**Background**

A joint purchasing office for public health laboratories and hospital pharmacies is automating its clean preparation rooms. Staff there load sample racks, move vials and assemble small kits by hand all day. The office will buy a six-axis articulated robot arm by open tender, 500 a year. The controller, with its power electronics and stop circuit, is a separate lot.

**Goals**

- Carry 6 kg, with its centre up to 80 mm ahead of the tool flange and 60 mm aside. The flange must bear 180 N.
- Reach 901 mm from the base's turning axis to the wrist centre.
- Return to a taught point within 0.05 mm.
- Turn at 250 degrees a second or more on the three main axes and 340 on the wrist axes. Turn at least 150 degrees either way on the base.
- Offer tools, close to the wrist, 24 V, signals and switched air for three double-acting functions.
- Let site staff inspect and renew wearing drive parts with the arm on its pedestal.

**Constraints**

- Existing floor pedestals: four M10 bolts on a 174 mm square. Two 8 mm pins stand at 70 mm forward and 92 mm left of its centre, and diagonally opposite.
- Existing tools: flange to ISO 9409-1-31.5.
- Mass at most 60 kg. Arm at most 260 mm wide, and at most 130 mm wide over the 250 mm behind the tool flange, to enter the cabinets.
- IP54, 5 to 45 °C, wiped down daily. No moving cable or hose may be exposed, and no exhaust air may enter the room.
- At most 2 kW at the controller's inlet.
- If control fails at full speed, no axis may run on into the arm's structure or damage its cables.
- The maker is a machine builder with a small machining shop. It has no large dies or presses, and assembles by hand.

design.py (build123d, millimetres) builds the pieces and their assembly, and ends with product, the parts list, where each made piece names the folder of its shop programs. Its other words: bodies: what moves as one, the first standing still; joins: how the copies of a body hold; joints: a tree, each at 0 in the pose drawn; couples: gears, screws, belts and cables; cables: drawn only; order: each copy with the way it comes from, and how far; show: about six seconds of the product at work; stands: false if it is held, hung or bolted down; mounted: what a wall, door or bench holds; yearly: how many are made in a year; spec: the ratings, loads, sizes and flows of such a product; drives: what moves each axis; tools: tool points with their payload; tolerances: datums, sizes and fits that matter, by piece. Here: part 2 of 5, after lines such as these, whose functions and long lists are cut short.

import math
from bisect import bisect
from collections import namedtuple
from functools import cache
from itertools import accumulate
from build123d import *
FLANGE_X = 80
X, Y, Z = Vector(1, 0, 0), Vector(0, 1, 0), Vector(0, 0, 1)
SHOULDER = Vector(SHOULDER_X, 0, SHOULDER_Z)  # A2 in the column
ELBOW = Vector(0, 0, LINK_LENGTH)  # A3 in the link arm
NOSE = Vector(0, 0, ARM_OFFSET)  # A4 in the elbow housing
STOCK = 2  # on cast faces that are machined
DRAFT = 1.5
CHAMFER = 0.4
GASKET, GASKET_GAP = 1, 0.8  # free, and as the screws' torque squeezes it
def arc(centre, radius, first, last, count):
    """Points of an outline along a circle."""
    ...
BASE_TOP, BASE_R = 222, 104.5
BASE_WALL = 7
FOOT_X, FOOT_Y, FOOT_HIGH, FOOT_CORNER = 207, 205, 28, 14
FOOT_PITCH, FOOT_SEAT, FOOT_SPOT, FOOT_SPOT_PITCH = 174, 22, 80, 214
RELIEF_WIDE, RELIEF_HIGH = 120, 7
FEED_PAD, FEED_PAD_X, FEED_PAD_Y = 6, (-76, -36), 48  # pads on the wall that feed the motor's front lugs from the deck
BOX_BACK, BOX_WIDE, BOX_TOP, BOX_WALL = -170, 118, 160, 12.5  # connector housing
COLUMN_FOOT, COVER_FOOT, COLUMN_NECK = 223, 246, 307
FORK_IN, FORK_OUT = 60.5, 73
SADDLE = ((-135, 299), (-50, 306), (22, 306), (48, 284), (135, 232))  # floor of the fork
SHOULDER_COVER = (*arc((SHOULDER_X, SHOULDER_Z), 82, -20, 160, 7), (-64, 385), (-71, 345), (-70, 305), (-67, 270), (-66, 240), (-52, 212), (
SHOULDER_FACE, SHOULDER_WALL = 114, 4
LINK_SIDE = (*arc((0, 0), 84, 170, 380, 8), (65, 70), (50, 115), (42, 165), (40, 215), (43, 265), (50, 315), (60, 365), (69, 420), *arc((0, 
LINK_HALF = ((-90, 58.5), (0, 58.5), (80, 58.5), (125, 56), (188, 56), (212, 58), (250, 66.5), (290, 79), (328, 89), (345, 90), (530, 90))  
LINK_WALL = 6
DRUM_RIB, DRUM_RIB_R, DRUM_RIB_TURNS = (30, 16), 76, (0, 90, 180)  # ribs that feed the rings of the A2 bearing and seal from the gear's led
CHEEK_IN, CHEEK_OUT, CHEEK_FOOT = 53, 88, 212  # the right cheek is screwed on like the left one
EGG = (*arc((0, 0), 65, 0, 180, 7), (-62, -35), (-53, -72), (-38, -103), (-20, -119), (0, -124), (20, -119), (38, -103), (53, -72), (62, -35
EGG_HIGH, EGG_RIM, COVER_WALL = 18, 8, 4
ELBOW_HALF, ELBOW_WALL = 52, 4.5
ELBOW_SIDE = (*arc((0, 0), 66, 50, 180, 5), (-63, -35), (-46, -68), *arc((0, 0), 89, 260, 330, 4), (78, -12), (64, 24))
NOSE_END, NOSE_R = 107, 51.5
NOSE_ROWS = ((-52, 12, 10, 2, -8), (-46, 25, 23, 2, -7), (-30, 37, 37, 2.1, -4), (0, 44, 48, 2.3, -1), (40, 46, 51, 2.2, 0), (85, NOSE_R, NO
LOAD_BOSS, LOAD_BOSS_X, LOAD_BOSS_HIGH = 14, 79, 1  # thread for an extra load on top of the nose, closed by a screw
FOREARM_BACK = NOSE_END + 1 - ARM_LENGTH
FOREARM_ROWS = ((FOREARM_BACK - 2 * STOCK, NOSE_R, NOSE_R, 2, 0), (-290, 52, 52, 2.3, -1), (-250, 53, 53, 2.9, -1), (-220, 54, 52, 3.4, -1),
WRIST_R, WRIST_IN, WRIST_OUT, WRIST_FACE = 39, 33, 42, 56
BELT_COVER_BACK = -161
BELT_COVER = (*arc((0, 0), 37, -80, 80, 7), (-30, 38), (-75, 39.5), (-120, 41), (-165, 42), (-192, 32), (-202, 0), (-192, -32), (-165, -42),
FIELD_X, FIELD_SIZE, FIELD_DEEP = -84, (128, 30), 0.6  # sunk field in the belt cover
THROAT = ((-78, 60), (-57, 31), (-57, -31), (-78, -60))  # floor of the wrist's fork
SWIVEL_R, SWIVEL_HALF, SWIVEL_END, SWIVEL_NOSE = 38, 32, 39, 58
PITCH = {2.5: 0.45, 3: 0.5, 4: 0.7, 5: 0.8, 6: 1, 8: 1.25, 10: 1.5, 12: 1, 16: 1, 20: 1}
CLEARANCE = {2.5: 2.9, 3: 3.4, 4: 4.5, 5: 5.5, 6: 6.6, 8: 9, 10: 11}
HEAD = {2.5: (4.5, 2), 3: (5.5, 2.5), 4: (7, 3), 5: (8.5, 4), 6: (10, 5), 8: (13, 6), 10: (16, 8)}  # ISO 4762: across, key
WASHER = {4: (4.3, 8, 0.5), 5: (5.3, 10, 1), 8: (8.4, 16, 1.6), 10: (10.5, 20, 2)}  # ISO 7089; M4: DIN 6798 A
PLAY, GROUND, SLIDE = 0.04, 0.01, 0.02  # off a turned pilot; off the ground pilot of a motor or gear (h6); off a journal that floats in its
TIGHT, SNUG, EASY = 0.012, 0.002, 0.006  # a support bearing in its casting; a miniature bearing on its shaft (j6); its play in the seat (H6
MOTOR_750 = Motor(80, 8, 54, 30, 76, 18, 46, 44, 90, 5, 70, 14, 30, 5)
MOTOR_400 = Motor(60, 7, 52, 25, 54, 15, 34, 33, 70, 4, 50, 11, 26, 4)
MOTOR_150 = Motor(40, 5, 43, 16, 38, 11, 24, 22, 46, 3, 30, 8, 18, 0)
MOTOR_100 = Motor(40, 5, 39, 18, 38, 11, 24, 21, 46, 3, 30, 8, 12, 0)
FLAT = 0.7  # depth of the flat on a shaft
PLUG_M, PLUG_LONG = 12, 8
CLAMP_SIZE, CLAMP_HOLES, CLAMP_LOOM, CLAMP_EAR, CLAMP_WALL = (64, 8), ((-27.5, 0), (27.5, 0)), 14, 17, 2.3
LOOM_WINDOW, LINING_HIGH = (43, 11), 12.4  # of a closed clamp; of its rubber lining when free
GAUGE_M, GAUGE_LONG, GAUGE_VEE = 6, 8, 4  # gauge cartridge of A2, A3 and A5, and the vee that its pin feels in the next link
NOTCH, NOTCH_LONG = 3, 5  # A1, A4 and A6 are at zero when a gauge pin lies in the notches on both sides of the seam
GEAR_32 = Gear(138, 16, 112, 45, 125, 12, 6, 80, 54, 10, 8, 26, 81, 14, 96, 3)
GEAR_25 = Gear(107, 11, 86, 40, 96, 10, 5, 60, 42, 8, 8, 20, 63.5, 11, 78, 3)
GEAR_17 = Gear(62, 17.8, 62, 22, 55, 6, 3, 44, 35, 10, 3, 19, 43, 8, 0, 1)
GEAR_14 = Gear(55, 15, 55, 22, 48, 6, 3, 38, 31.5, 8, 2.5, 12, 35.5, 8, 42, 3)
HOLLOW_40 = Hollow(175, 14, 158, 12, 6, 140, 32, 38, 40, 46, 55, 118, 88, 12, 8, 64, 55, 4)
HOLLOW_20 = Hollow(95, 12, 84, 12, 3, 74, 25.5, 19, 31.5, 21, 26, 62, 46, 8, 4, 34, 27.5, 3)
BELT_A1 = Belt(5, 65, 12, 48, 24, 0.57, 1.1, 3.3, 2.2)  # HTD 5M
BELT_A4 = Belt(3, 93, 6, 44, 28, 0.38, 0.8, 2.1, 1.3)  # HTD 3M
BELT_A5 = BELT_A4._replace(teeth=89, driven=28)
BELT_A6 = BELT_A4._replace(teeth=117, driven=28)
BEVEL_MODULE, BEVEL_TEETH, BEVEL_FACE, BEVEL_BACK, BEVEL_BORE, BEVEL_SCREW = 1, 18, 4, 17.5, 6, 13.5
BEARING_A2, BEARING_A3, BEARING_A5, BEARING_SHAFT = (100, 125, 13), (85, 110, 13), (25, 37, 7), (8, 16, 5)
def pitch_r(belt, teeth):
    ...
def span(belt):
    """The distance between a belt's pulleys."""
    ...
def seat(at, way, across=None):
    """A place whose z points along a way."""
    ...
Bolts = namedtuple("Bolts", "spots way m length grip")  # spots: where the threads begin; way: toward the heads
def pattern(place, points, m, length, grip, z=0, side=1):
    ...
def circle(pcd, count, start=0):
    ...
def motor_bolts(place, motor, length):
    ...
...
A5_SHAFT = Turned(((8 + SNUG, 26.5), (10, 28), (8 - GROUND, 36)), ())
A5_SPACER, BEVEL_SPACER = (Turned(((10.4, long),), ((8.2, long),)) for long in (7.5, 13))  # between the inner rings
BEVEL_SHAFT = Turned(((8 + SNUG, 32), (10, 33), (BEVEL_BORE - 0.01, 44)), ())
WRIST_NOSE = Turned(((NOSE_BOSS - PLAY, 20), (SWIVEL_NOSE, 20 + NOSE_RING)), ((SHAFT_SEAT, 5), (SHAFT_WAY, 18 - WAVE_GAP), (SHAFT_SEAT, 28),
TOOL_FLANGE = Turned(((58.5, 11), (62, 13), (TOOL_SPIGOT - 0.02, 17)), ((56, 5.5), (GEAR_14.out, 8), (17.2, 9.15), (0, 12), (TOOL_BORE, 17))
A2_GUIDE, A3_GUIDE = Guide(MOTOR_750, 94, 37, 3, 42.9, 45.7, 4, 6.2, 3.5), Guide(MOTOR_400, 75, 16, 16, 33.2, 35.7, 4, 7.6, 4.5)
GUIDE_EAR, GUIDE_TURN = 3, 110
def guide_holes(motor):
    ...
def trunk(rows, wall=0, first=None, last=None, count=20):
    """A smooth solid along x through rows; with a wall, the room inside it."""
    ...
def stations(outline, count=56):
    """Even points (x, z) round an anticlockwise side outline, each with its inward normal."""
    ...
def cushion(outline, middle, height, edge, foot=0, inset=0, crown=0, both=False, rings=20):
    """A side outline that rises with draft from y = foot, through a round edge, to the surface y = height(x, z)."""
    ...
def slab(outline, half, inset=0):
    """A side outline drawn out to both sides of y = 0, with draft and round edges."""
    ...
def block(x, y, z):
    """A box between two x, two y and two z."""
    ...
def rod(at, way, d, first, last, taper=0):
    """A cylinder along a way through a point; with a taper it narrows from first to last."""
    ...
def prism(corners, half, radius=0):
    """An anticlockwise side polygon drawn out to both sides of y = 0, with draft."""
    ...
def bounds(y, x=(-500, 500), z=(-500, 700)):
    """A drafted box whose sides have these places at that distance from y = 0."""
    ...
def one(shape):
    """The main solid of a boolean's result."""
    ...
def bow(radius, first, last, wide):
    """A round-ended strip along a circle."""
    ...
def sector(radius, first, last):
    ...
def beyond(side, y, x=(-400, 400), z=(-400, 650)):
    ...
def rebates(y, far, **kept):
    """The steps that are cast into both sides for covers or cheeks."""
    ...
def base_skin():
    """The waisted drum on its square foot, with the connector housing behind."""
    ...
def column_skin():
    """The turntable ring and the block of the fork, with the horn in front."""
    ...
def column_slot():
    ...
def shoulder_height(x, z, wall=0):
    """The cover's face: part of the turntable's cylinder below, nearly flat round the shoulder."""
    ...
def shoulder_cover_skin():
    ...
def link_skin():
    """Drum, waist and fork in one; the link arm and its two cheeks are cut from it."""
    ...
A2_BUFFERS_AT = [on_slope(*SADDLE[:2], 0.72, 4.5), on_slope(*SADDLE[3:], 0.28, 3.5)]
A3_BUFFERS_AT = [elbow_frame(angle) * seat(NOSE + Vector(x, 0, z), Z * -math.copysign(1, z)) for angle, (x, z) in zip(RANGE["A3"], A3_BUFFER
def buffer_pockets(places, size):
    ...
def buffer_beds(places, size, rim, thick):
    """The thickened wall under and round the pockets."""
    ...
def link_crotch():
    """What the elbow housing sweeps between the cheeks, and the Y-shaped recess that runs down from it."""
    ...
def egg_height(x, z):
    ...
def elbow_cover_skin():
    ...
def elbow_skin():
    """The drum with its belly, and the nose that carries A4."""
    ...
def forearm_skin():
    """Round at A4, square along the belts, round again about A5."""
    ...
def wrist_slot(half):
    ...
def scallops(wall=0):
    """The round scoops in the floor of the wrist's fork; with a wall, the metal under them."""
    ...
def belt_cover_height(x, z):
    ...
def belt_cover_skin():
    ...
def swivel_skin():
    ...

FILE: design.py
# ---- Machined features
Cut = namedtuple("Cut", "kind spots way d depth more", defaults=(0,))  # spots: the mouths; way: out of the metal


def tapped(bolts, through=0):
    """The threads of a set of screws; more is the depth of the tap drill."""
    pitch = PITCH[bolts.m]
    depth = through + 2 * pitch if through else round(bolts.length - bolts.grip + 2 * pitch, 1)
    return Cut("tap", bolts.spots, bolts.way, bolts.m, depth, depth + 2 * pitch)


def cleared(bolts, washer=0):
    return Cut("drill", [p + bolts.way * (bolts.grip - washer) for p in bolts.spots], bolts.way, CLEARANCE[bolts.m], bolts.grip - washer + 0.5)


def sunk(bolts, d, depth, washer=0):
    return Cut("sink", [p + bolts.way * (bolts.grip - washer + depth) for p in bolts.spots], bolts.way, d, depth)


def bored(at, way, d, mouth, floor, cored, fit=True):
    """A bore from mouth to floor, measured along the way from a point; more is the hole that is there before. A fit has a lead-in."""
    return Cut("fit" if fit else "bore", [Vector(at) + way * mouth], way, d, mouth - floor, cored)


def gauge_thread(point, way, through):
    return tapped(Bolts([point], way, GAUGE_M, GAUGE_LONG, 0), through)


def gauge_vee(point, way):
    return Cut("vee", [point], way, GAUGE_VEE, GAUGE_VEE / 2)


def notch(point, way, long=NOTCH_LONG):
    return Cut("notch", [Vector(point)], way, NOTCH, long)


def machine(cuts):
    """Takes holes, threads and bores out of the part that is being built."""
    tools = []
    for cut in cuts:
        for spot in cut.spots:
            steps = [(cut.d / 2, 0), (cut.d / 2, -cut.depth)]
            if cut.kind == "fit":
                steps = [(cut.d / 2 + 2 * CHAMFER, CHAMFER), (cut.d / 2, -CHAMFER), steps[1]]
            if cut.kind == "vee":
                steps = [(cut.d / 2 + 1, 1), (0.1, 0.1 - cut.depth)]
            if cut.kind == "tap":
                steps += [((cut.d - PITCH[cut.d]) / 2, -depth) for depth in (cut.depth, cut.more)]
            profile = Face(Wire.make_polygon([(r, 0, z) for r, z in [(0, steps[0][1]), *steps, (0, steps[-1][1])]]))
            tools.append(Solid.revolve(profile, 360, Axis.Z).moved(seat(spot, cut.way) * Rot(0, 0, 17)))
    add(tools, mode=Mode.SUBTRACT)


def tray(place, size, radius, high, taper=0):
    """A block with round upright corners that stands on a place; with a taper it narrows upward."""
    face = Face.make_rect(*size)
    face = face.fillet_2d(radius, face.vertices())
    return (Solid.extrude_taper(face, Z * high, taper) if taper else Solid.extrude(face, Z * high)).moved(place)


def lobe(outline, point, radius):
    """A screw boss that runs out into the nearest wall, with the side view's z as its y."""
    out = -min(stations(outline, 200), key=lambda station: (station[0] - Vector(point)).length)[1]
    spots = [Vector(point) + out * u + Z.cross(out) * v for u, v in (*arc((0, 0), radius, 90, 270, 3), (20, -radius), (20, radius))]
    return Face(Wire([Edge.make_three_point_arc(*spots[:3]), *(Edge.make_line(spots[k], spots[(k + 1) % 5]) for k in (2, 3, 4))]))


def bosses(outline, points, radius, foot, top):
    return [Solid.extrude_taper(lobe(outline, p, radius + (top - foot) * math.tan(math.radians(2))), Z * (top - foot + 5), 2).moved(seat(Y * top, -Y)) for p in points]


# ---- Base
BASE_CUTS = [
    bored((0, 0, 0), Z, A1_SEAL[1], BASE_TOP, SEAL_FOOT, BASE_ROOM),
    bored((0, 0, 0), Z, BASE_ROOM + 2 * STOCK + 2, SEAL_FOOT, DECK, HOLLOW_40.body - 2 * STOCK, fit=False),
    bored((0, 0, 0), Z, HOLLOW_40.body, DECK, DECK_UNDER - 1, HOLLOW_40.body - 2 * STOCK),
    tapped(A1_GEAR_BOLTS), tapped(A1_STOP_BOLTS), notch((-BASE_R, 0, BASE_TOP), Z),
    Cut("sink", STOP_DOWEL_SEATS, Z, STOP_DOWEL[0] - 0.2, STOP_DOWEL_STEP), Cut("ream", STOP_DOWEL_SEATS, Z, STOP_DOWEL[0], STOP_DOWEL_STEP - 1.5),
    Cut("drill", [spot - Z * STOP_DOWEL_STEP for spot in STOP_DOWEL_SEATS], Z, STOP_PUNCH, DECK - STOP_DOWEL_STEP - DECK_UNDER + 1),
    Cut("drill", [Vector(hole) for hole in FOOT_HOLES], -Z, CLEARANCE[10], FOOT_HIGH + 3),
    Cut("ream", [Vector(side * 70, side * 92, 0) for side in (1, -1)], -Z, 8, 10),  # locating pins
    tapped(A1_PLATE_BOLTS, through=11), tapped(earth_bolt(BASE_EARTH), through=11), tapped(BOTTOM_BOLTS), tapped(PANEL_BOLTS, through=BOX_WALL),
]
BASE_PADS = A1_PLATE_BOLTS.spots + [BASE_EARTH.position]


@cache
def base_room():
    """The hollow of the base, open below, behind and through the deck"""
    drum = rod((0, 0, 0), Z, BASE_ROOM, -30, DECK_UNDER)
    housing = tray(Pos(BOX_BACK + BOX_WALL + 57.5, 0, -30), (120, BOX_WIDE - 2 * BASE_WALL), 4, BOX_TOP + 30 - BASE_WALL)
    window = tray(PANEL_AT * Pos(0, 0, -15), PANEL_WINDOW, 8, 40)
    lugs = [solid for x, y, z in BASE_PADS for solid in (tray(Pos(x - 5, y * 1.4, z + 2), (34, 20 + 0.8 * abs(y)), 6, 9), rod((x, y, z), Z, 16, -STOCK, 5))]
    deck = [rod((0, 0, 0), Z, HOLLOW_40.body - 2 * STOCK, DECK_UNDER - 5, DECK + 5), rod((0, 0, 0), Z, BASE_ROOM, DECK + STOCK, BASE_TOP + 25)]
    pads = [block(FEED_PAD_X, (side * FEED_PAD_Y, side * BASE_R), (LUG_Z + 2, DECK_UNDER + 1)) - rod((0, 0, 0), Z, BASE_ROOM - 2 * FEED_PAD, 0, DECK) for side in (1, -1)]
    return one(drum.fuse(housing, window, *deck).cut(*lugs, *pads))


def make_base():
    with BuildPart() as base:
        add(base_skin())
        add(base_room(), mode=Mode.SUBTRACT)
        add(block((BOX_BACK, 200), (-200, 200), (0, BASE_TOP)), mode=Mode.INTERSECT)
        with BuildSketch():  # chamfers on the upright edges of the panel's face
            with Locations(*[(BOX_BACK, side * BOX_WIDE / 2) for side in (1, -1)]):
                RegularPolygon(CHAMFER, 4)
        extrude(amount=BOX_TOP, mode=Mode.SUBTRACT)
        with BuildSketch():  # relief between the four pads
            Rectangle(400, RELIEF_WIDE)
            Rectangle(RELIEF_WIDE, 400)
            Circle(100)
        extrude(amount=RELIEF_HIGH, mode=Mode.SUBTRACT)
        with BuildSketch(Plane.XY.offset(FOOT_SEAT)):
            with GridLocations(FOOT_SPOT_PITCH, FOOT_SPOT_PITCH, 2, 2):
                Circle(FOOT_SPOT / 2)
        extrude(amount=10, mode=Mode.SUBTRACT)
        with BuildSketch(*map(Plane, BASE_PADS)):
            Circle(12)
        extrude(amount=-STOCK - 1, mode=Mode.SUBTRACT)
        machine(BASE_CUTS)
    return base.part


# ---- Column
COLUMN_CUTS = [
    bored((0, 0, 0), -Z, HOLLOW_40.out, -COLUMN_FOOT, -DECK - HOLLOW_40.high, COLUMN_EYE - 2 * STOCK),
    bored((0, 0, 0), -Z, A1_COLLAR[0] + 1, -DECK - HOLLOW_40.high, -DECK - HOLLOW_40.high - A1_COLLAR[1], COLUMN_EYE - 2 * STOCK, fit=False),
    bored((0, 0, 0), -Z, COLUMN_EYE, -DECK - HOLLOW_40.high - A1_COLLAR[1], -COLUMN_FLOOR - STOCK - 1, COLUMN_EYE - 2 * STOCK),
    Cut("drill", A1_OUT_BOLTS.spots, -Z, CLEARANCE[A1_OUT_BOLTS.m], A1_OUT_BOLTS.grip + STOCK + 1),
    Cut("back", [Z * COLUMN_FLOOR], -Z, WELL - 2, STOCK + 2, COLUMN_EYE),
    Cut("seat", [Z * WELL_Z], -Z, WELL, CAP_HIGH + 1, COLUMN_EYE),
    tapped(A1_DOG_BOLTS, through=DOG_BOSS - COLUMN_FOOT - DOG_FOOT), notch((-BASE_R, 0, COLUMN_FOOT), -Z), gauge_thread(SHOULDER + A2_GAUGE - Y * FORK_OUT, -Y, FORK_OUT - FORK_IN),
    bored(SHOULDER, Y, GEAR_32.bore, FORK_OUT, A2_FACE - STOCK - 1, 0),
    cleared(A2_OUT_BOLTS, A2_DISC)._replace(depth=FORK_OUT - A2_FACE + STOCK + 1),
    bored(SHOULDER, -Y, A2_JOURNAL_FLANGE + 1, FORK_OUT, -A2_JOURNAL_Y, A2_JOURNAL_PILOT - 3 * STOCK, fit=False),
    bored(SHOULDER, -Y, A2_JOURNAL_PILOT, -A2_JOURNAL_Y, FORK_IN - 1, A2_JOURNAL_PILOT - 3 * STOCK),
    tapped(A2_JOURNAL_BOLTS, through=-A2_JOURNAL_Y - FORK_IN), tapped(COLUMN_CLAMP_BOLTS, through=FORK_OUT - FORK_IN), tapped(earth_bolt(COLUMN_EARTH)),
    *[tapped(bolts, through=FORK_OUT - FORK_IN) for side in (1, -1) for bolts in SHOULDER_BOLTS[side]],
]
DOG_TRACK = (DOG_R, -CRUSH_TURN - 1, CRUSH_TURN + 1)
CRUSH_POCKETS = [(A1_DOG_AT * place, (CRUSH_ROOM, CRUSH_LONG + DOG_PLAY), 4, DOG_FOOT) for place in CRUSH_SEATS]


@cache
def column_room():
    """The fork's slot and the cable room under its saddle"""
    roof = prism(((-110, COLUMN_FLOOR + STOCK), (92, COLUMN_FLOOR + STOCK), (92, 250), *((x - 2, z - 7) for x, z in SADDLE[3:0:-1]), (-110, 294)), FORK_IN)
    boss = Solid.extrude(sector(BASE_R, -DOG_BOSS_TURN, DOG_BOSS_TURN), Z * DOG_BOSS) - rod((0, 0, 0), Z, 2 * DOG_BOSS_R, 0, DOG_BOSS)
    lands = [rod((0, 0, 0), Z, WELL + 24, WELL_Z - 4, 320), boss, *buffer_beds(A2_BUFFERS_AT, A2_BUFFER, 15, 10)]
    cellar = (roof & rod((0, 0, 0), Z, 2 * (BASE_R - BASE_WALL), 200, 320)).cut(*lands)
    well = spun([(0, 260), (WELL / 2 - STOCK, 260), (WELL / 2 - STOCK, WELL_Z + 3), (WELL / 2 + 3, WELL_Z + 8), (WELL / 2 + 3, 320), (0, 320)])  # its cone leads the cap in
    ways = [well, *buffer_pockets(A2_BUFFERS_AT, A2_BUFFER), rod((0, 0, 0), Z, COLUMN_EYE - 2 * STOCK, 200, 250), rod((0, 0, 0), Z, HOLLOW_40.body, 190, COLUMN_FOOT - STOCK),
            tray(seat((0, -50, 262), -Y), (50, 20), 6, 45, 2), rod(SHOULDER, -Y, A2_JOURNAL_PILOT - 2 * STOCK, FORK_IN - 1, FORK_OUT + 22, 2)]
    return one(column_slot().fuse(one(cellar), *ways) - rod(SHOULDER, Y, A2_PAD, A2_FACE - STOCK, FORK_OUT))


def make_column():
    with BuildPart() as column:
        add(column_skin())
        add(column_room(), mode=Mode.SUBTRACT)
        add([*(beyond(side, FORK_OUT, z=(COVER_FOOT, 600)) for side in (1, -1)), rod(SHOULDER, Y, A2_PAD + 1, 50, A2_FACE), rod((0, 0, 0), Z, 300, 150, COLUMN_FOOT)], mode=Mode.SUBTRACT)
        with BuildSketch(Plane.XY.offset(COLUMN_FOOT)):  # groove for the seal's ring
            Circle(TRACK_GROOVE[0] / 2)
            Circle((TRACK_BORE + TRACK_GRIP) / 2, mode=Mode.SUBTRACT)
        extrude(amount=TRACK_GROOVE[1], mode=Mode.SUBTRACT)
        extrude(A1_DOG_AT * bow(*DOG_TRACK, DOG_WIDE + DOG_PLAY), DOG_FOOT, dir=-Z, mode=Mode.SUBTRACT)
        add([tray(*pocket) for pocket in CRUSH_POCKETS], mode=Mode.SUBTRACT)
        machine(COLUMN_CUTS)
    return column.part


@cache
def shoulder_cover_halves(side):
    """The solid cover and the room in it."""
    joint = FORK_OUT + GASKET_GAP
    room = cushion(SHOULDER_COVER, (10, 385), lambda x, z: shoulder_height(x, z, SHOULDER_WALL), 5, foot=joint - STOCK - 1, inset=SHOULDER_WALL, crown=2)
    room = one((room & bounds(FORK_OUT, z=(COVER_FOOT + 1 + SHOULDER_WALL, 600))).cut(*bosses(SHOULDER_COVER, SHOULDER_UPPER + SHOULDER_LOWER[::3], 7.5, joint, 120),
              *[tray(seat((x, 120, z), -Y), SHOULDER_PAD, 7, 55, 2) for x, z in SHOULDER_PADS]))
    return [solid if side > 0 else solid.mirror(Plane.XZ) for solid in (one(shoulder_cover_skin() & bounds(FORK_OUT, z=(COVER_FOOT + 1, 600))), room)]


def shoulder_cover_cuts(side):
    return [cut for bolts in SHOULDER_BOLTS[side] for cut in (sunk(bolts, 10, 14), cleared(bolts))]


def shoulder_cover(side):
    blank, room = shoulder_cover_halves(side)
    with BuildPart() as cover:
        add(blank)
        add(room, mode=Mode.SUBTRACT)
        add(block((-200, 200), (0, side * (FORK_OUT + GASKET_GAP)), (200, 600)), mode=Mode.SUBTRACT)
        machine(shoulder_cover_cuts(side))
    return cover.part


def make_left_shoulder_cover():
    return shoulder_cover(1)


def make_right_shoulder_cover():
    return shoulder_cover(-1)


# ---- Link arm
def dowel_holes(side, way):
    return Cut("ream", [Vector(x, side * CHEEK_IN, z) for x, z in CHEEK_DOWELS[:2 if side > 0 else 1]], Y * side * way, 6, 8.5 - way / 2)


LINK_CUTS = [
    bored((0, 0, 0), Y, A2_SEAL[1], LINK_HALF[0][1], A2_SEAL_Y, GEAR_32.od),
    bored((0, 0, 0), Y, GEAR_32.od + 2, A2_SEAT + STOCK + 1, A2_SEAT, A2_LEDGE - 2 * STOCK, fit=False),
    bored((0, 0, 0), Y, A2_LEDGE, A2_SEAT, -13, A2_LEDGE - 2 * STOCK),
    tapped(A2_GEAR_BOLTS),
    bored((0, 0, 0), -Y, BEARING_A2[1] - TIGHT, LINK_HALF[0][1], -A2_BEARING_Y, 116),
    gauge_vee(A2_GAUGE - Y * LINK_HALF[0][1], -Y), tapped(earth_bolt(LINK_EARTH)),
    *[cut for side in (1, -1) for cut in (*map(tapped, CHEEK_BOLTS[side]), dowel_holes(side, 1))],
]


@cache
def link_room():
    """The hollow from the drum up to the crotch, with the ledge for the A2 drive"""
    hollow = slab(LINK_SIDE, 48, LINK_WALL + 1) & prism(((-120, -120), (128, -120), (17, 334), (-10, 334), (-120, 254)), 60)
    lands = [beyond(side, y, x, (z, 400)) for side in (1, -1) for y, x, z in ((46, (-99, 99), 200), (31, (-99, -37), 230), (31, (12, 99), 230))]
    rings = [rod((0, 0, 0), Y, 160, *ends) for ends in ((-60, A2_BEARING_Y + 4), (-12, A2_SEAT + STOCK), (A2_SEAL_Y - 3, 60))]
    ribs = [tray(Rot(0, turn, 0) * seat((DRUM_RIB_R, A2_SEAL_Y, 0), -Y), DRUM_RIB, 4, A2_SEAL_Y - A2_BEARING_Y) for turn in DRUM_RIB_TURNS]
    hollow = one(hollow.cut(*lands, *buffer_beds(A3_BUFFERS_AT[:1], A3_BUFFER, 6, 7), *rings, *ribs))
    mouths = [rod((0, 0, 0), Y, GEAR_32.od + 5, A2_SEAT + STOCK, 80, DRAFT), rod((0, 0, 0), Y, A2_LEDGE - 2 * STOCK, -20, 20), rod((0, 0, 0), -Y, 118, 35, 80, DRAFT)]
    return one(hollow.fuse(*mouths, *[tray(seat((-12, side * 40, 288), Y * side), (38, 54), 8, 35, 2) for side in (1, -1)]))


@cache
def link_blank():
    return one(link_skin().cut(*rebates(CHEEK_IN + STOCK, CHEEK_IN, z=CHEEK_FOOT + STOCK)))


@cache
def link_casting():
    return one(one(link_blank().cut(*link_crotch())) - link_room())


def make_link_arm():
    with BuildPart() as link:
        add(link_casting())
        add([beyond(side, CHEEK_IN, z=(CHEEK_FOOT, 600)) for side in (1, -1)], mode=Mode.SUBTRACT)
        machine(LINK_CUTS)
    return link.part


def egg_pocket(floor, inset):
    return cushion(EGG, (0, 0), lambda x, z: -floor, 3, foot=-CHEEK_OUT - 4, inset=inset).moved(EGG_AT * Rot(0, 0, 180))


@cache
def cheek_halves(side):
    """The cheek, and the rooms in its inner face. The right one has a cable way into its pocket; the left one is only lightened"""
    top = 357 if side < 0 else 330
    rows = ((260, 50, 62), (290, 50, 70), (top - 20, 50, 76), (top, 62, 78) if side < 0 else (top, 50, 76))
    channel = Solid.make_loft([Wire.make_polygon([(-31, near, z + end), (7, near, z + end), (6, far, z), (-30, far, z)]) for (z, near, far), end in zip(rows, (-1, 0, 0, 1))], ruled=True)
    pocket = egg_pocket(-A3_JOURNAL_Y + STOCK, 13.5) if side < 0 else tray(EGG_AT * seat((0, CHEEK_OUT + 4, -73), -Y), (56, 44), 18, CHEEK_OUT + 4 - CHEEK_SEAT - STOCK, 3)
    blank = one(link_skin() & one(beyond(1, CHEEK_IN - STOCK) & bounds(CHEEK_IN, z=(CHEEK_FOOT - STOCK, 600))))
    hub = rod(ELBOW, Y, A3_JOURNAL_PILOT - 2 * STOCK, 50, 70, 2) if side < 0 else rod(ELBOW, Y, GEAR_25.body - 1, 50, A3_FACE - 2 - STOCK, 2)
    return [solid if side > 0 else solid.mirror(Plane.XZ) for solid in (one(blank - pocket), channel, hub)]


CLAMP_POCKET = (CHEEK_CLAMP, (CLAMP_SIZE[0] + 1, CLAMP_SIZE[1] + 2), 4, CHEEK_OUT + A3_JOURNAL_Y)
ACCESS_AT, A3_GAUGE_AT = EGG_AT * seat((0, CHEEK_SEAT, -BRACKET_R), Y), seat(ELBOW + A3_GAUGE + Y * CHEEK_SEAT, Y)


def cheek_cuts(side):
    cuts = [cut for bolts in CHEEK_BOLTS[side] for cut in (sunk(bolts, 20, 16, WASHER[8][2]), cleared(bolts, WASHER[8][2]))] + [tapped(EGG_BOLTS[side])]
    if side > 0:
        return cuts + [bored(ELBOW, -Y, GEAR_25.body + 3, -CHEEK_IN, 2 - A3_FACE, 0, fit=False), bored(ELBOW, -Y, GEAR_25.out, 2 - A3_FACE, -A3_FACE, 0), cleared(A3_OUT_BOLTS),
                       Cut("tap", [ELBOW + Y * CHEEK_OUT], Y, PLUG_M, 16, 18), dowel_holes(side, -1),
                       *(Cut("sink", [place.position + Y * (STOCK + 1)], Y, d, STOCK + 1) for place, d in ((ACCESS_AT, 19), (A3_GAUGE_AT, 13))),
                       tapped(pattern(ACCESS_AT, [(0, 0)], PLUG_M, PLUG_LONG, 0), CHEEK_SEAT - CHEEK_IN), gauge_thread(A3_GAUGE_AT.position, Y, CHEEK_SEAT - CHEEK_IN)]
    return cuts + [bored(ELBOW, -Y, A3_JOURNAL_FLANGE + 3, CHEEK_OUT, -A3_JOURNAL_Y, 80, fit=False), bored(ELBOW, -Y, A3_JOURNAL_PILOT, -A3_JOURNAL_Y, CHEEK_IN - 0.5, 80),
                   tapped(A3_JOURNAL_BOLTS, through=10), tapped(CHEEK_CLAMP_BOLTS, through=10)]

def cheek(side):
    blank, *rooms = cheek_halves(side)
    with BuildPart() as part:
        add(blank)
        add(rooms, mode=Mode.SUBTRACT)
        add(block((-200, 200), (side * CHEEK_IN, side * CHEEK_OUT), (CHEEK_FOOT + 0.6, 600)), mode=Mode.INTERSECT)
        if side < 0:
            add(tray(*CLAMP_POCKET), mode=Mode.SUBTRACT)
            slot = dowel_holes(side, -1)
            with BuildSketch(Plane(slot.spots[0], x_dir=Z, z_dir=slot.way)):
                SlotOverall(slot.d + CHEEK_SLOT, slot.d + SLIDE)
            extrude(amount=-slot.depth, mode=Mode.SUBTRACT)
        machine(cheek_cuts(side))
    return part.part


def make_drive_cheek():
    return cheek(1)


def make_cable_cheek():
    return cheek(-1)


ELBOW_COVER_BOLTS = Bolts([Vector(x, -GASKET_GAP, z) for x, z in EGG_HOLES], Y, *EGG_BOLTS[1][2:])
ELBOW_COVER_CUTS = [sunk(ELBOW_COVER_BOLTS, 8, 10), cleared(ELBOW_COVER_BOLTS)]


@cache
def elbow_cover_room():
    room = cushion(EGG, (0, -25), lambda x, z: egg_height(x, z) - COVER_WALL, 4, foot=-STOCK - 1, inset=EGG_RIM)
    return one(room.cut(*bosses(EGG, EGG_HOLES, 6.5, 0, EGG_HIGH)))


def make_elbow_cover():
    with BuildPart() as cover:
        add(elbow_cover_skin())
        add(elbow_cover_room(), mode=Mode.SUBTRACT)
        add(beyond(-1, 0), mode=Mode.SUBTRACT)
        machine(ELBOW_COVER_CUTS)
    return cover.part


# ---- Elbow housing
ELBOW_CUTS = [
    bored((0, 0, 0), Y, GEAR_25.od + 2, ELBOW_HALF + 1, WEB_OUT, MOTOR_400.pilot - 2 * STOCK, fit=False),
    bored((0, 0, 0), Y, GEAR_25.pilot, WEB_OUT, WEB_OUT - 2, MOTOR_400.pilot - 2 * STOCK),
    bored((0, 0, 0), Y, MOTOR_400.pilot, WEB_OUT - 2, WEB_IN - STOCK - 1, MOTOR_400.pilot - 2 * STOCK),
    tapped(A3_GEAR_BOLTS, through=WEB_OUT - WEB_IN + STOCK),
    sunk(BRACKET_BOLTS, BRACKET_WELL, ELBOW_HALF + 1 - WEB_OUT, WASHER[5][2]), sunk(DRAW_BOLT, 7, 5), cleared(DRAW_BOLT)._replace(depth=DRAW_BOSS - DRAW_SEAT + 1),
    tapped(earth_bolt(seat(ELBOW_EARTH.position + Y * (WEB_OUT - WEB_IN), Y)), through=WEB_OUT - WEB_IN), gauge_vee(A3_GAUGE + Y * ELBOW_HALF, Y), notch(NOSE + Vector(NOSE_END, 0, NOSE_R), X),
    sunk(LOAD_BOLT, LOAD_BOSS + 2, STOCK), tapped(LOAD_BOLT),
    tapped(GUARD_BOLTS._replace(spots=[spot + Y * (WEB_OUT - WEB_IN) for spot in GUARD_BOLTS.spots], way=Y), through=WEB_OUT - WEB_IN),
    Cut("sink", [SIGHT_AT.position + Y * SIGHT_SUNK], Y, SIGHT_PLUG[0] + 1, SIGHT_SUNK), Cut("tap", [SIGHT_AT.position], Y, SIGHT_M, SIGHT_PLUG[1] + 2, SIGHT_AT.position.Y - WEB_IN + STOCK + 1),
    bored((0, 0, 0), -Y, BEARING_A3[1] - TIGHT, ELBOW_HALF, -A3_BEARING_Y, A3_MOUTH - 3 * STOCK),
    bored((0, 0, 0), -Y, A3_MOUTH, -A3_BEARING_Y, -A3_BEARING_Y - 5, A3_MOUTH - 3 * STOCK, fit=False),
    bored((0, 0, 0), -Y, A3_MOUTH - 1, STOCK + 1 - WEB_IN, -WEB_IN, MOTOR_400.pilot - 2 * STOCK, fit=False),
    tapped(A3_MOTOR_BOLTS, through=WEB_OUT - WEB_IN - 2),
    bored(NOSE, X, HOLLOW_20.od + A4_RIM_PLAY, NOSE_END, A4_SEAT, HOLLOW_20.body - 2 * STOCK),
    bored(NOSE, X, HOLLOW_20.body, A4_SEAT, A4_SEAT - HOLLOW_20.depth - 1.5, HOLLOW_20.body - 2 * STOCK),
    tapped(A4_GEAR_BOLTS),
]


@cache
def elbow_room():
    """Room for the A3 and A4 drives"""
    hollow = slab(ELBOW_SIDE, ELBOW_HALF - 6, ELBOW_WALL).fuse(trunk(NOSE_ROWS, ELBOW_WALL + 1, -30, 70, 12).translate(NOSE))
    pads = [Solid.extrude(seat(Y * ELBOW_HALF, -Y) * bow(BRACKET_R, *BRACKET_TURNS, BRACKET_PAD), Y * (BRACKET_SEAT - STOCK - ELBOW_HALF)), rod((DRAW_X, DRAW_BOLT.spots[0].Y, 0), Z, 14, -95, DRAW_BOSS)]
    hollow = one(hollow.cut(*[block((-99, 61), y, (-61, 61)) for y in ((WEB_IN - STOCK, 60), (A3_BEARING_Y + 3, -60))], rod(NOSE, X, 100, 68, 90), *pads))
    mouths = [rod((0, 0, 0), Y, GEAR_25.od - 2, WEB_OUT + STOCK, 72, DRAFT), rod((0, 0, 0), Y, MOTOR_400.pilot - 2 * STOCK, 10, 40), rod((0, 0, 0), -Y, A3_MOUTH - 2 * STOCK, 30, 72, DRAFT),
              rod(NOSE, X, HOLLOW_20.body - 2 * STOCK, 63, 100), rod(NOSE, X, HOLLOW_20.od - 3, A4_SEAT + STOCK, NOSE_END + 25)]
    return one(hollow.fuse(*mouths))


def make_elbow_housing():
    with BuildPart() as housing:
        add(elbow_skin())
        add([elbow_room(), block((NOSE_END, 200), (-99, 99), (-99, 150))], mode=Mode.SUBTRACT)
        machine(ELBOW_CUTS)
        with BuildSketch(Plane.XZ.offset(-BRACKET_SEAT)):  # the bracket's pad, and its slots
            add(bow(BRACKET_R, *BRACKET_TURNS, BRACKET_PAD + 1))
        extrude(amount=STOCK + 1, dir=-Y, mode=Mode.SUBTRACT)
        with BuildSketch(Plane.XZ.offset(-BRACKET_SEAT)):
            with Locations(*BRACKET_HOLES):
                SlotOverall(BRACKET_SLOT + BRACKET_TRAVEL, BRACKET_SLOT, rotation=90)
        extrude(amount=BRACKET_SEAT - WEB_OUT, mode=Mode.SUBTRACT)
    return housing.part


# ---- Forearm
FOREARM_CUTS = [
    bored((0, 0, 0), -X, HOLLOW_20.out, -FOREARM_BACK, -FOREARM_BACK - 2, FOREARM_EYE - 2 * STOCK),
    bored((0, 0, 0), -X, A4_COLLAR[0] + 0.5, -FOREARM_BACK - 2, -FOREARM_BACK - 2 - A4_COLLAR[1], FOREARM_EYE - 2 * STOCK, fit=False),
    bored((0, 0, 0), -X, FOREARM_EYE, -FOREARM_BACK - 2 - A4_COLLAR[1], -FOREARM_FLOOR - STOCK - 1, FOREARM_EYE - 2 * STOCK),
    Cut("drill", A4_OUT_BOLTS.spots, -X, CLEARANCE[4], A4_OUT_BOLTS.grip + STOCK + 1),
    Cut("back", [X * FOREARM_FLOOR], -X, FOREARM_SPOT, STOCK + 2, FOREARM_EYE),
    bored((0, 0, 0), X, THROAT_HOLE, THROAT[1][0] + 0.4, THROAT_SEAT, THROAT_HOLE - 2 * STOCK),
    notch((FOREARM_BACK, 0, NOSE_R), -X), gauge_thread(A5_GAUGE - Y * WRIST_OUT, -Y, WRIST_OUT - WRIST_IN),
    Cut("sink", [FOREARM_EARTH.position + Z * (STOCK + 1)], Z, 10, STOCK + 1), tapped(earth_bolt(FOREARM_EARTH)),
    bored((0, 0, 0), Y, 26, WRIST_OUT, WRIST_OUT - 2, 0, fit=False),
    bored((0, 0, 0), Y, A5_EYE, WRIST_OUT - 2, WRIST_IN - STOCK - 1, 0),
    sunk(A5_OUT_BOLTS, 6, 3.2), cleared(A5_OUT_BOLTS),
    bored((0, 0, 0), -Y, A5_JOURNAL_FLANGE + 1, WRIST_OUT, WRIST_SEAT, 0, fit=False),
    bored((0, 0, 0), -Y, A5_JOURNAL_PILOT, WRIST_SEAT, WRIST_IN - STOCK - 1, 0),
    *[tapped(bolts, through=WRIST_SEAT - WRIST_IN) for bolts in (A5_JOURNAL_BOLTS, *WRIST_PLATE_BOLTS)],
    *map(tapped, BELT_COVER_BOLTS.values()), tapped(INTERFACE_BOLTS, through=9),
]
FOREARM_POCKETS = [*((place, (WRIST_PLATE_SIZE[0] + 4, WRIST_PLATE_SIZE[1] + 0.4), 3, WRIST_PLATE) for place in (A5_MOTOR, A6_MOTOR)), (INTERFACE_AT, (INTERFACE_SIZE[0] + 1, INTERFACE_SIZE[1] + 1), 4, 10)]
A5_PAD = 44


@cache
def forearm_room():
    """The hollow, the motors' windows, the window on top and the fork's slot"""
    rib = block((FOREARM_EARTH.position.X + 2, BELT_COVER_BACK), (-FEED_RIB_HALF, FEED_RIB_HALF), (-60, FEED_RIB_TOP))
    tube = trunk(FOREARM_ROWS, 4.5, FOREARM_FLOOR + STOCK, BELT_COVER_BACK - 6, 10).cut(block((-223, -150), (-60, 60), (35, 60)), rod(FOREARM_EARTH.position, Z, 18, -14, STOCK, 16), rib)
    box = tray(seat(X * -175, X), (76, 2 * WRIST_IN), 10, 107.5).cut(*scallops(5))
    windows = [tray(place * Pos(0, 0, -12), (44, 44), 7, 35, DRAFT) for place in (A5_MOTOR, A6_MOTOR)]
    ways = [rod((0, 0, 0), X, FOREARM_EYE - 2 * STOCK, FOREARM_BACK - 30, -290), rod((0, 0, 0), X, THROAT_HOLE - 2 * STOCK, -72, -50), *scallops(), tray(INTERFACE_AT * Pos(0, 0, -16), (46, 36), 3, 44)]
    slot = wrist_slot(WRIST_IN + 0.8) - rod((0, 0, 0), Y, A5_PAD, WRIST_IN - 1.5, 50)
    return one(one(tube).fuse(box, *windows, *ways, one(slot)))


def make_forearm():
    with BuildPart() as forearm:
        add(forearm_skin())
        add(forearm_room(), mode=Mode.SUBTRACT)
        add([*(beyond(side, WRIST_OUT, (BELT_COVER_BACK, 99)) for side in (1, -1)), block((-400, FOREARM_BACK), (-99, 99), (-99, 99)), rod((0, 0, 0), Y, A5_PAD + 2, 20, WRIST_IN), *(tray(*pocket) for pocket in FOREARM_POCKETS)], mode=Mode.SUBTRACT)
        machine(FOREARM_CUTS)
    return forearm.part


BELT_COVER_CUTS = [sunk(BELT_COVER_BOLTS[1], 6.5, 8), cleared(BELT_COVER_BOLTS[1]),
                   *(bored(X * x, -Y, 33, -WRIST_BELT_Y - 3.7, -WRIST_BELT_Y - 5.7, 17, fit=False) for x in (0, -span(BELT_A5), -span(BELT_A6)))]  # room over each pulley
BELT_COVER_FIELD = (seat((FIELD_X, WRIST_FACE - FIELD_DEEP, 0), Y), FIELD_SIZE, 3, 1)


@cache
def belt_cover_halves():
    """The solid cover and the room in it."""
    joint = WRIST_OUT + GASKET_GAP
    room = cushion(BELT_COVER, (-80, 0), lambda x, z: belt_cover_height(x, z) - COVER_WALL, 2.5, foot=joint - STOCK - 1, inset=COVER_WALL + 0.2)
    room = one((room & bounds(WRIST_OUT, x=(BELT_COVER_BACK + 1 + COVER_WALL, 99))).cut(*bosses(BELT_COVER, BELT_COVER_HOLES, 5, joint, WRIST_FACE)))
    return one(belt_cover_skin() & bounds(WRIST_OUT, x=(BELT_COVER_BACK + 1, 99))), room


def make_belt_cover():
    blank, room = belt_cover_halves()
    with BuildPart() as cover:
        add(blank)
        add(room, mode=Mode.SUBTRACT)
        add(beyond(1, WRIST_OUT + GASKET_GAP), mode=Mode.INTERSECT)
        add(tray(*BELT_COVER_FIELD), mode=Mode.SUBTRACT)
        machine(BELT_COVER_CUTS)
    return cover.part


SWIVEL_CUTS = [
    bored((0, 0, 0), Y, GEAR_17.od, SWIVEL_HALF, WRIST_IN - GEAR_17.length, 28), tapped(A5_GEAR_BOLTS),
    bored((0, 0, 0), -Y, BEARING_A5[1] - TIGHT, SWIVEL_HALF, SWIVEL_HALF - BEARING_A5[2], 28),
    bored((0, 0, 0), X, NOSE_BOSS, SWIVEL_END, 11, 0), tapped(A6_GEAR_BOLTS),
    gauge_vee(A5_GAUGE - Y * SWIVEL_HALF, -Y), Cut("ream", [Vector(SWIVEL_END, 0, TOOL_FLANGE.outside[1][0] / 2)], X, NOTCH, 4),
]


def swivel_room():
    return one(rod((0, 0, 0), Y, GEAR_17.od - 2 * STOCK, WRIST_IN - GEAR_17.length + STOCK, 50, DRAFT).fuse(rod((0, 0, 0), -Y, 35, -15, 50, DRAFT)))


def make_swivel_housing():
    with BuildPart() as housing:
        add(swivel_skin())
        add(swivel_room(), mode=Mode.SUBTRACT)
        add(block((-99, SWIVEL_END), (-SWIVEL_HALF, SWIVEL_HALF), (-99, 99)), mode=Mode.INTERSECT)
        machine(SWIVEL_CUTS)
    return housing.part


def contour(steps, side, edge=CHAMFER):
    """The (r, z) corners of a stepped outside (side 1) or bore (side -1), with chamfers on its outer corners."""
    points, z = [], 0
    for k, (d, top) in enumerate(steps):
        rises = [side * (d - steps[j][0]) / 2 if 0 <= j < len(steps) else 1 for j in (k - 1, k + 1)]
        low, high = (min(edge, (top - z) / 3, d / 40) if rise > 0.7 else max(rise, 0) for rise in rises)
        points += [(d / 2 - side * low, z)] * bool(low) + [(d / 2, z + low), (d / 2, top - high)] + [(d / 2 - side * high, top)] * bool(high)
        z = top
    return [p for p, before in zip(points, [(0, 0), *points]) if math.dist(p, before) > 1e-6]


def spin(points, mode=Mode.ADD):
    """Revolves (r, z) corners into the part that is being built."""
    revolve(Face(Wire.make_polygon([(r, 0, z) for r, z in points])), Axis.Z, mode=mode)


def turn(shape):
    spin(contour(shape.outside, 1) + (contour(shape.inside, -1)[::-1] or [(0, shape.outside[-1][1]), (0, 0)]))


def holes(kind, points, z, way, d, depth, more=0):
    return Cut(kind, [Vector(x, y, z) for x, y in points], Z * way, d, depth, more)


def turned(shape, cuts=(), flats=()):
    """A turned piece with its holes, and flats (diameter, from z, to z) on the +x side."""
    with BuildPart() as part:
        turn(shape)
        if cuts:
            machine(cuts)
        for d, first, last in flats:
            add(block((d / 2 - FLAT, d), (-d, d), (first, last)), mode=Mode.SUBTRACT)
    return part.part


def grooves(belt, teeth, z):
    root = pitch_r(belt, teeth) - belt.land - belt.deep
    with BuildSketch(Plane.XY.offset(z)) as sketch:
        with PolarLocations(root + belt.groove, teeth):
            SlotOverall(2 * belt.groove, belt.groove)
    return sketch.sketch


def hollow_pulley(shape, belt, cuts):
    teeth = grooves(belt, belt.driven, 0)
    with BuildPart() as pulley:
        turn(shape)
        extrude(teeth, shape.outside[0][1], mode=Mode.SUBTRACT)
        machine(cuts)
    return pulley.part


A1_PULLEY_CUTS = [holes("drill", circle(HOLLOW_40.hub_pcd, 6), 0, -1, CLEARANCE[4], 14.5)]
A4_PULLEY_CUTS = [holes("drill", circle(HOLLOW_20.hub_pcd, 6), 0, -1, CLEARANCE[3], 19)]
A2_MOTOR_PLATE_CUTS = [holes("drill", gear_circle(GEAR_32), 10, 1, CLEARANCE[6], 7.5), holes("tap", circle(MOTOR_750.pcd, 4, 45), 8, 1, 5, 9.6, 11.2)]
A2_CENTRING_CUTS = [holes("drill", out_circle(GEAR_32), 0, -1, CLEARANCE[8], A2_DISC + 0.5), holes("tap", [(0, 0)], 0, -1, PLUG_M, PLUG_LONG + 3, 24)]
A2_JOURNAL_CUTS, A3_JOURNAL_CUTS = ([holes("drill", circle(pcd, 6), 0, -1, CLEARANCE[4], thick + 0.5), holes("tap", circle(pcd, 2, 30), 0, -1, 4, thick + 1.4, thick + 2.8)]  # two threads to jack it out by
                                    for pcd, thick in ((A2_JOURNAL_PCD, A2_JOURNAL.outside[0][1]), (A3_JOURNAL_PCD, A3_JOURNAL.outside[0][1])))
A5_JOURNAL_CUTS = [holes("drill", circle(A5_JOURNAL_PCD, 4), 0, -1, CLEARANCE[3], 3.5)]
THROAT_CAP_CUTS = [holes("tap", [(0, 0)], THROAT_CAP.outside[-1][1], 1, 6, 7, 8.5)]  # blind; it centres the buffer, and the cap is pulled by it
WRIST_NOSE_CUTS = [holes("drill", gear_circle(GEAR_14), 30, 1, CLEARANCE[3], NOSE_RING + 0.5)]
TOOL_FLANGE_CUTS = [holes("tap", circle(TOOL_PCD, 8)[1:], 17, 1, 5, 10.6, 12.2), holes("ream", circle(TOOL_PCD, 8)[:1], 17, 1, TOOL_PIN, 9.5), notch((TOOL_FLANGE.outside[1][0] / 2, 0, 13), Z, 2.5),
                    holes("sink", out_circle(GEAR_14), 17, 1, FLANGE_SINK, 3.5), holes("drill", out_circle(GEAR_14), 13.5, 1, CLEARANCE[2.5], 6)]
A5_SHAFT_CUTS = [tapped(pattern(Pos(0, 0, A5_SHAFT.outside[-1][1]), [(0, 0)], *A5_HUB_BOLT[2:]))]
A5_SHAFT_FLATS = ((8, 0, 9), (8, 28.2, 36))
BEVEL_SHAFT_FLATS = ((8, 0, 9), (BEVEL_BORE, 35, 44))


def make_a1_pulley():
    return hollow_pulley(A1_PULLEY, BELT_A1, A1_PULLEY_CUTS)


def make_a4_pulley():
    return hollow_pulley(A4_PULLEY, BELT_A4, A4_PULLEY_CUTS)


def make_a1_cable_sleeve():
    return turned(A1_SLEEVE)


def make_a4_cable_sleeve():
    return turned(A4_SLEEVE)


def make_throat_cap():
    return turned(THROAT_CAP, THROAT_CAP_CUTS)


def make_a1_seal_ring():
    outer, (rise, run) = A1_SEAL[0] / 2, TRACK_LEAD
    with BuildPart() as track:
        turn(A1_SEAL_RING)
        spin([(outer - rise, 0), (outer, 0), (outer, run)], Mode.SUBTRACT)  # lead-in for the lip
    return track.part


def make_a2_motor_plate():
    return turned(A2_MOTOR_PLATE, A2_MOTOR_PLATE_CUTS)


def make_a2_centring_disc():
    return turned(A2_CENTRING, A2_CENTRING_CUTS)


def make_a2_journal():
    return turned(A2_JOURNAL, A2_JOURNAL_CUTS)


def make_a3_journal():
    return turned(A3_JOURNAL, A3_JOURNAL_CUTS)


def make_a5_journal():
    return turned(A5_JOURNAL, A5_JOURNAL_CUTS)


def make_a5_centring_bush():
    return turned(A5_BUSH)


def make_a5_input_shaft():
    return turned(A5_SHAFT, A5_SHAFT_CUTS, A5_SHAFT_FLATS)


def make_a5_spacer():
    return turned(A5_SPACER)


def make_bevel_spacer():
    return turned(BEVEL_SPACER)


def make_bevel_shaft():
    return turned(BEVEL_SHAFT, flats=BEVEL_SHAFT_FLATS)


def make_wrist_nose():
    return turned(WRIST_NOSE, WRIST_NOSE_CUTS)


def make_tool_flange():
    return turned(TOOL_FLANGE, TOOL_FLANGE_CUTS)


STOP_SCREWS = arc((0, 0), STOP_R, -STOP_HOLES[0], *STOP_HOLES)
STOP_CUTS = [holes("sink", STOP_SCREWS, STOP_FOOT, 1, STOP_SINK, STOP_FOOT - STOP_GRIP), holes("drill", STOP_SCREWS, STOP_GRIP, 1, CLEARANCE[6], STOP_GRIP + 0.5),
             holes("ream", STOP_DOWELS, STOP_FOOT, 1, STOP_DOWEL[0], STOP_FOOT + 0.5)]
DOG_SLOTS = [(DOG_R, side * DOG_SCREW_TURN - DOG_SLIDE, side * DOG_SCREW_TURN + DOG_SLIDE) for side in (1, -1)]


def stop_outline(out=0):
    return bow(STOP_R, -STOP_HOLES[0], STOP_HOLES[0], STOP_WIDE + 2 * out)


def dog_outline(out=0):
    """A piece of a ring whose ends are square to the crush tubes."""
    ends = [place * Face.make_rect(DOG_R, CRUSH_LONG + DOG_PLAY - 2 * out) for place in CRUSH_SEATS]
    return sector(DOG_R + DOG_WIDE / 2 + out, -CRUSH_TURN, CRUSH_TURN).cut(Face(Wire.make_circle(DOG_R - DOG_WIDE / 2 - out)), *ends).face()


def toothed_foot(outline, foot):
    """A curved foot with a tooth in its middle."""
    with BuildPart(mode=Mode.PRIVATE) as part:
        extrude(outline, foot + TOOTH_HIGH, dir=Z)
        with BuildSketch(Plane.XY.offset(foot)):
            add([sector(2 * STOP_R, TOOTH_ANGLE / 2, 90), sector(2 * STOP_R, -90, -TOOTH_ANGLE / 2)])
        extrude(amount=TOOTH_HIGH, mode=Mode.SUBTRACT)
        fillet(part.edges().filter_by(GeomType.LINE).filter_by_position(Axis.Z, foot - 0.1, foot + 0.1).sort_by(Axis.X)[-2:], TOOTH_ROOT)
    return part.part


def make_a1_stop():
    with BuildPart() as stop:
        add(toothed_foot(stop_outline(), STOP_FOOT))
        machine(STOP_CUTS)
    return stop.part


def make_a1_stop_dog():
    with BuildPart() as dog:
        add(toothed_foot(dog_outline(), DOG_FOOT))
        spin(ring(0, 2 * STOP_R - STOP_WIDE, DOG_FOOT, DOG_FOOT + TOOTH_HIGH), Mode.SUBTRACT)  # its tooth passes outside the gear
        for slot in DOG_SLOTS:
            extrude(bow(*slot, CLEARANCE[6]), DOG_GRIP, dir=Z, mode=Mode.SUBTRACT)
            extrude(Pos(0, 0, DOG_GRIP) * bow(*slot, STOP_SINK), DOG_FOOT - DOG_GRIP, dir=Z, mode=Mode.SUBTRACT)
    return dog.part


def make_a1_crush_tube():
    with BuildPart() as tube:
        with BuildSketch():
            RectangleRounded(CRUSH_SQUARE, CRUSH_SQUARE, CRUSH_WALL)
            Rectangle(CRUSH_SQUARE - 2 * CRUSH_WALL, CRUSH_SQUARE - 2 * CRUSH_WALL, mode=Mode.SUBTRACT)
        extrude(amount=CRUSH_LONG / 2, both=True)
    return tube.part


def buffer_block(size, corner=2, draft=BUFFER_DRAFT):
    with BuildPart() as part:
        with BuildSketch():
            RectangleRounded(*size[:2], corner)
        extrude(amount=size[2], taper=draft)
    return part.part


def make_a1_stop_buffer():
    return buffer_block((TOOTH_HIGH - TOOTH_ROOT, STOP_WIDE, A1_BUFFER), 1, 0)


def make_a2_stop_buffer():
    return buffer_block(A2_BUFFER)


def hollow_pad(size, thick, eye=0):
    with BuildPart() as pad:
        add(buffer_block(size))
        add(rod(Z * (thick + A3_BUFFER_R), X, 2 * A3_BUFFER_R, -20, 20), mode=Mode.SUBTRACT)
        if eye:  # room for the boss on the nose
            add(rod((0, 0, 0), Z, eye, thick + 2, 0, BUFFER_DRAFT), mode=Mode.SUBTRACT)
    return pad.part


def make_a3_stop_buffer():
    return hollow_pad(A3_BUFFER, A3_BUFFER_THICK, A3_BUFFER_EYE)


def make_a3_front_buffer():
    return hollow_pad(A3_FRONT_BUFFER, A3_FRONT_THICK)


def make_a5_stop_buffer():
    with BuildPart() as pad:
        add(buffer_block(A5_BUFFER, 4))
        add([rod(Z * -A5_BUFFER_X, Z.rotate(Axis.Y, side * A5_BUFFER_TURN), SWIVEL_NOSE, 0, FLANGE_X) for side in (1, -1)], mode=Mode.SUBTRACT)
        with BuildSketch(Plane.XY.offset(A5_BUFFER_WEB)):
            Rectangle(2 * A5_BUFFER[0], A5_BUFFER_SLOT)
        extrude(amount=A5_BUFFER[2], taper=-BUFFER_DRAFT, mode=Mode.SUBTRACT)
        with BuildSketch():
            Circle(A5_BUFFER_PIP[0] / 2)
        extrude(amount=-A5_BUFFER_PIP[1], taper=BUFFER_DRAFT)
    return pad.part


BRACKET_CUTS = [bored(A4_MOTOR.position, -X, MOTOR_150.pilot, 0, -BRACKET - 0.5, 0), tapped(motor_bolts(A4_MOTOR * seat(Z * BRACKET, -Z), MOTOR_150, 0), BRACKET),
                tapped(BRACKET_BOLTS, BRACKET_FOOT), tapped(DRAW_BOLT._replace(length=DRAW_BOLT.length + BRACKET_TRAVEL / 2))]


def make_a4_motor_bracket():
    front, edge, foot = A4_MOTOR_X + BRACKET, A4_MOTOR_Y - BRACKET_HALF, BRACKET_SEAT - BRACKET_FOOT
    with BuildPart() as bracket:
        with BuildSketch(Plane.XY.offset(A4_MOTOR_Z)):
            Polygon((front, edge), (front, BRACKET_SEAT), (BRACKET_BACK, BRACKET_SEAT), (BRACKET_BACK, foot), (A4_MOTOR_X, foot), (A4_MOTOR_X, edge), align=None)
        extrude(amount=BRACKET_HALF, both=True)
        add(block((BRACKET_BACK, A4_MOTOR_X), (foot, BRACKET_SEAT), (A4_MOTOR_Z + BRACKET_HALF - BRACKET_RELIEF, 0)), mode=Mode.SUBTRACT)  # clear of the A3 motor's flange
        machine(BRACKET_CUTS)
    return bracket.part


def guide_turn(guide, k):
    """The angle of the k-th lead from the middle of a guide."""
    return (k - (3 * guide.windows - 1) / 2) * guide.step + (k // 3 - (guide.windows - 1) / 2) * guide.rib

def cable_guide(guide):
    """A sleeve over the brake. Its windows are open inward, so that the leads are laid in with their plugs on."""
    motor, half = guide.motor, 1.5 * guide.step + 0.7
    with BuildPart() as part:
        turn(Turned(((guide.d, guide.ahead + guide.behind),), ((motor.brake_d + 0.5, guide.ahead + guide.behind),)))
        if guide.ahead > motor.brake:  # room for the stator's corners
            spin(ring(0, motor.pcd - HEAD[motor.m][0], guide.behind + motor.brake - 0.5, guide.behind + guide.ahead), Mode.SUBTRACT)
        with BuildSketch():
            add([sector(guide.room_r, 180 + guide_turn(guide, k) - half, 180 + guide_turn(guide, k) + half) for k in range(1, 3 * guide.windows, 3)])
        extrude(amount=guide.ahead + guide.behind, mode=Mode.SUBTRACT)
        with BuildSketch(Plane.XY.offset(guide.behind)):
            with PolarLocations(motor.cap_d / 2 + 1, 2, -GUIDE_TURN, 4 * GUIDE_TURN):
                Rectangle((motor.brake_d - motor.cap_d) / 2 + 1, 10, align=(Align.MIN, Align.CENTER))
            pierce(guide_holes(motor), CLEARANCE[3])
        extrude(amount=-GUIDE_EAR)
    return part.part


def make_a2_cable_guide():
    return cable_guide(A2_GUIDE)


def make_a3_cable_guide():
    return cable_guide(A3_GUIDE)


def make_a4_pulley_guard():
    with BuildPart() as guard:
        with BuildSketch(Plane.XZ.offset(-WEB_IN)):
            add(bow(GUARD_R, GUARD_TURNS[0], GUARD_TURNS[-1], GUARD_WIDE))
            pierce([(spot.X, spot.Z) for spot in GUARD_BOLTS.spots], CLEARANCE[GUARD_BOLTS.m])
        extrude(amount=GUARD_FOOT, dir=-Y)
        with BuildSketch(Plane(NOSE + X * GUARD_X, z_dir=X)):
            Circle(GUARD_D / 2)
            Circle(A4_BORE / 2, mode=Mode.SUBTRACT)
        extrude(amount=GUARD_THICK)
        add(block((-99, GUARD_X + GUARD_THICK), (-99, WEB_IN), (0, 99)), mode=Mode.INTERSECT)
    return guard.part


def grommet(profile, spots):
    """A rubber plug with a tight hole for each lead. It is slit with a knife, so that the leads go in with their plugs on; the slits aren't drawn"""
    with BuildPart() as plug:
        spin([(0, 0), *profile, (0, profile[-1][1])])
        for name, spot in spots.items():
            plain_holes([spot], LOOM[name].d * LEAD_GRIP, 0, profile[-1][1])
    return plug.part


def make_a1_grommet():
    r, low, top = GROMMET_HOLE / 2 + 0.15, A1_GROMMET_FLANGE, A1_GROMMET_FLANGE + A1_PLATE
    return grommet([(r + 3, 0), (r + 3, low), (r, low), (r, top), (r + 0.6, top), (r + 0.6, top + 1), (r - 0.6, top + 3)], {name: wire.round for name, wire in LOOM.items()})


@cache
def make_a4_grommet():
    r, low, top = A4_BORE / 2 + 0.15, A4_GROMMET_FLANGE, A4_GROMMET_FLANGE + GUARD_THICK
    return grommet([(r + 2.5, 0), (r + 2.5, low), (r, low), (r, top - 1), (r - 0.3, top)], PAST_A4)


@cache
def make_clamp_lining():
    with BuildPart() as lining:  # slit like the grommets
        with BuildSketch():
            RectangleRounded(LOOM_WINDOW[0], LINING_HIGH, 2)
            for wire in LOOM.values():
                pierce([wire.flat], wire.d * LEAD_GRIP)
        extrude(amount=CLAMP_SIZE[1])
    return lining.part


def pierce(points, d, slot=0, turn=0):
    """Holes, or slots with that much travel, in the sketch that is being drawn."""
    with Locations(*points):
        if slot:
            SlotOverall(d + slot, d, rotation=turn, mode=Mode.SUBTRACT)
        else:
            Circle(d / 2, mode=Mode.SUBTRACT)


def keyhole(radius, back, wide):
    """The outline of drum and connector housing."""
    with BuildSketch(mode=Mode.PRIVATE) as outline:
        Circle(radius)
        with Locations((back / 2, 0)):
            RectangleRounded(-back, wide, 5)
    return outline.sketch


BOTTOM_OUTLINE = (99, BOX_BACK + 0.5, BOX_WIDE - 2)


def make_bottom_gasket():
    outer, inner = keyhole(*BOTTOM_OUTLINE), keyhole(BASE_ROOM / 2, BOX_BACK + BOX_WALL, BOX_WIDE - 2 * BASE_WALL)
    with BuildPart() as gasket:
        with BuildSketch():
            add(outer)
            add(inner, mode=Mode.SUBTRACT)
            pierce(BOTTOM_HOLES, 3.6)
        extrude(amount=GASKET)
    return gasket.part


def make_bottom_plate():
    outer = keyhole(*BOTTOM_OUTLINE)
    with BuildPart() as plate:
        with BuildSketch():
            add(outer)
            pierce(BOTTOM_HOLES + [(p.X, p.Y) for p in STANDOFF_BOLTS.spots], 3.6)
        extrude(amount=BOTTOM)
    return plate.part


PANEL_THREADS = [(3, POWER_HOLES), *PANEL_PORTS.values()]
A1_PLATE_THREADS = [(5, [(p.X, p.Y) for p in A1_MOTOR_BOLTS.spots])]
WRIST_PLATE_THREADS = [(3, circle(MOTOR_100.pcd, 4, 45))]
INTERFACE_THREADS = [(16, [(USER_X, 0)]), (AIR_M, AIR_PORTS)]


def make_connector_panel():
    with BuildPart() as panel:
        with BuildSketch():
            RectangleRounded(*PANEL_SIZE, 6)
            pierce(PANEL_HOLES, CLEARANCE[4])
            with Locations((0, POWER_AT)):
                RectangleRounded(*POWER_PORT, 2, mode=Mode.SUBTRACT)
            for d, points in PANEL_THREADS:
                pierce(points, d)
        extrude(amount=PANEL)
    return panel.part


def make_panel_gasket():
    with BuildPart() as gasket:
        with BuildSketch():
            RectangleRounded(*PANEL_SIZE, 6)
            RectangleRounded(*PANEL_WINDOW, 8, mode=Mode.SUBTRACT)
            pierce(PANEL_HOLES, CLEARANCE[4])
        extrude(amount=GASKET)
    return gasket.part


def make_a1_motor_plate():
    with BuildPart() as plate:
        with BuildSketch():
            Polygon((-28, -60), (-28, -22), (24, -22), (24, 22), (-28, 22), (-28, 60), (-57, 60), (-80, 44), (-135, 44), (-135, -44), (-80, -44), (-57, -60), align=None)
            fillet(vertices(), 6)
            pierce([(-span(BELT_A1), 0)], MOTOR_750.pilot + 0.3)
            pierce(LUGS, CLEARANCE[6], slot=4)
            pierce([(0, 0)], GROMMET_HOLE)
            for d, points in A1_PLATE_THREADS:
                pierce(points, d)
        extrude(amount=A1_PLATE)
    return plate.part


def make_wrist_motor_plate():
    with BuildPart() as plate:
        with BuildSketch():
            RectangleRounded(*WRIST_PLATE_SIZE, 4)
            pierce([(0, 0)], MOTOR_100.pilot + 0.4)
            pierce(WRIST_PLATE_HOLES, CLEARANCE[3], slot=3)
            for d, points in WRIST_PLATE_THREADS:
                pierce(points, d)
        extrude(amount=WRIST_PLATE)
    return plate.part


def make_interface_plate():
    with BuildPart() as plate:
        with BuildSketch():
            RectangleRounded(*INTERFACE_SIZE, 4.5)
            pierce(INTERFACE_HOLES + VALVE_HOLES, CLEARANCE[3])
            for d, points in INTERFACE_THREADS:
                pierce(points, d)
        extrude(amount=INTERFACE)
    return plate.part


def make_interface_gasket():
    with BuildPart() as gasket:
        with BuildSketch():
            RectangleRounded(*INTERFACE_SIZE, 4.5)
            pierce(INTERFACE_HOLES + VALVE_HOLES, CLEARANCE[3])
            pierce(AIR_PORTS, AIR_BORE + 1)
            pierce([(USER_X, 0)], 17)
        extrude(amount=GASKET)
    return gasket.part


FOIL = 0.5
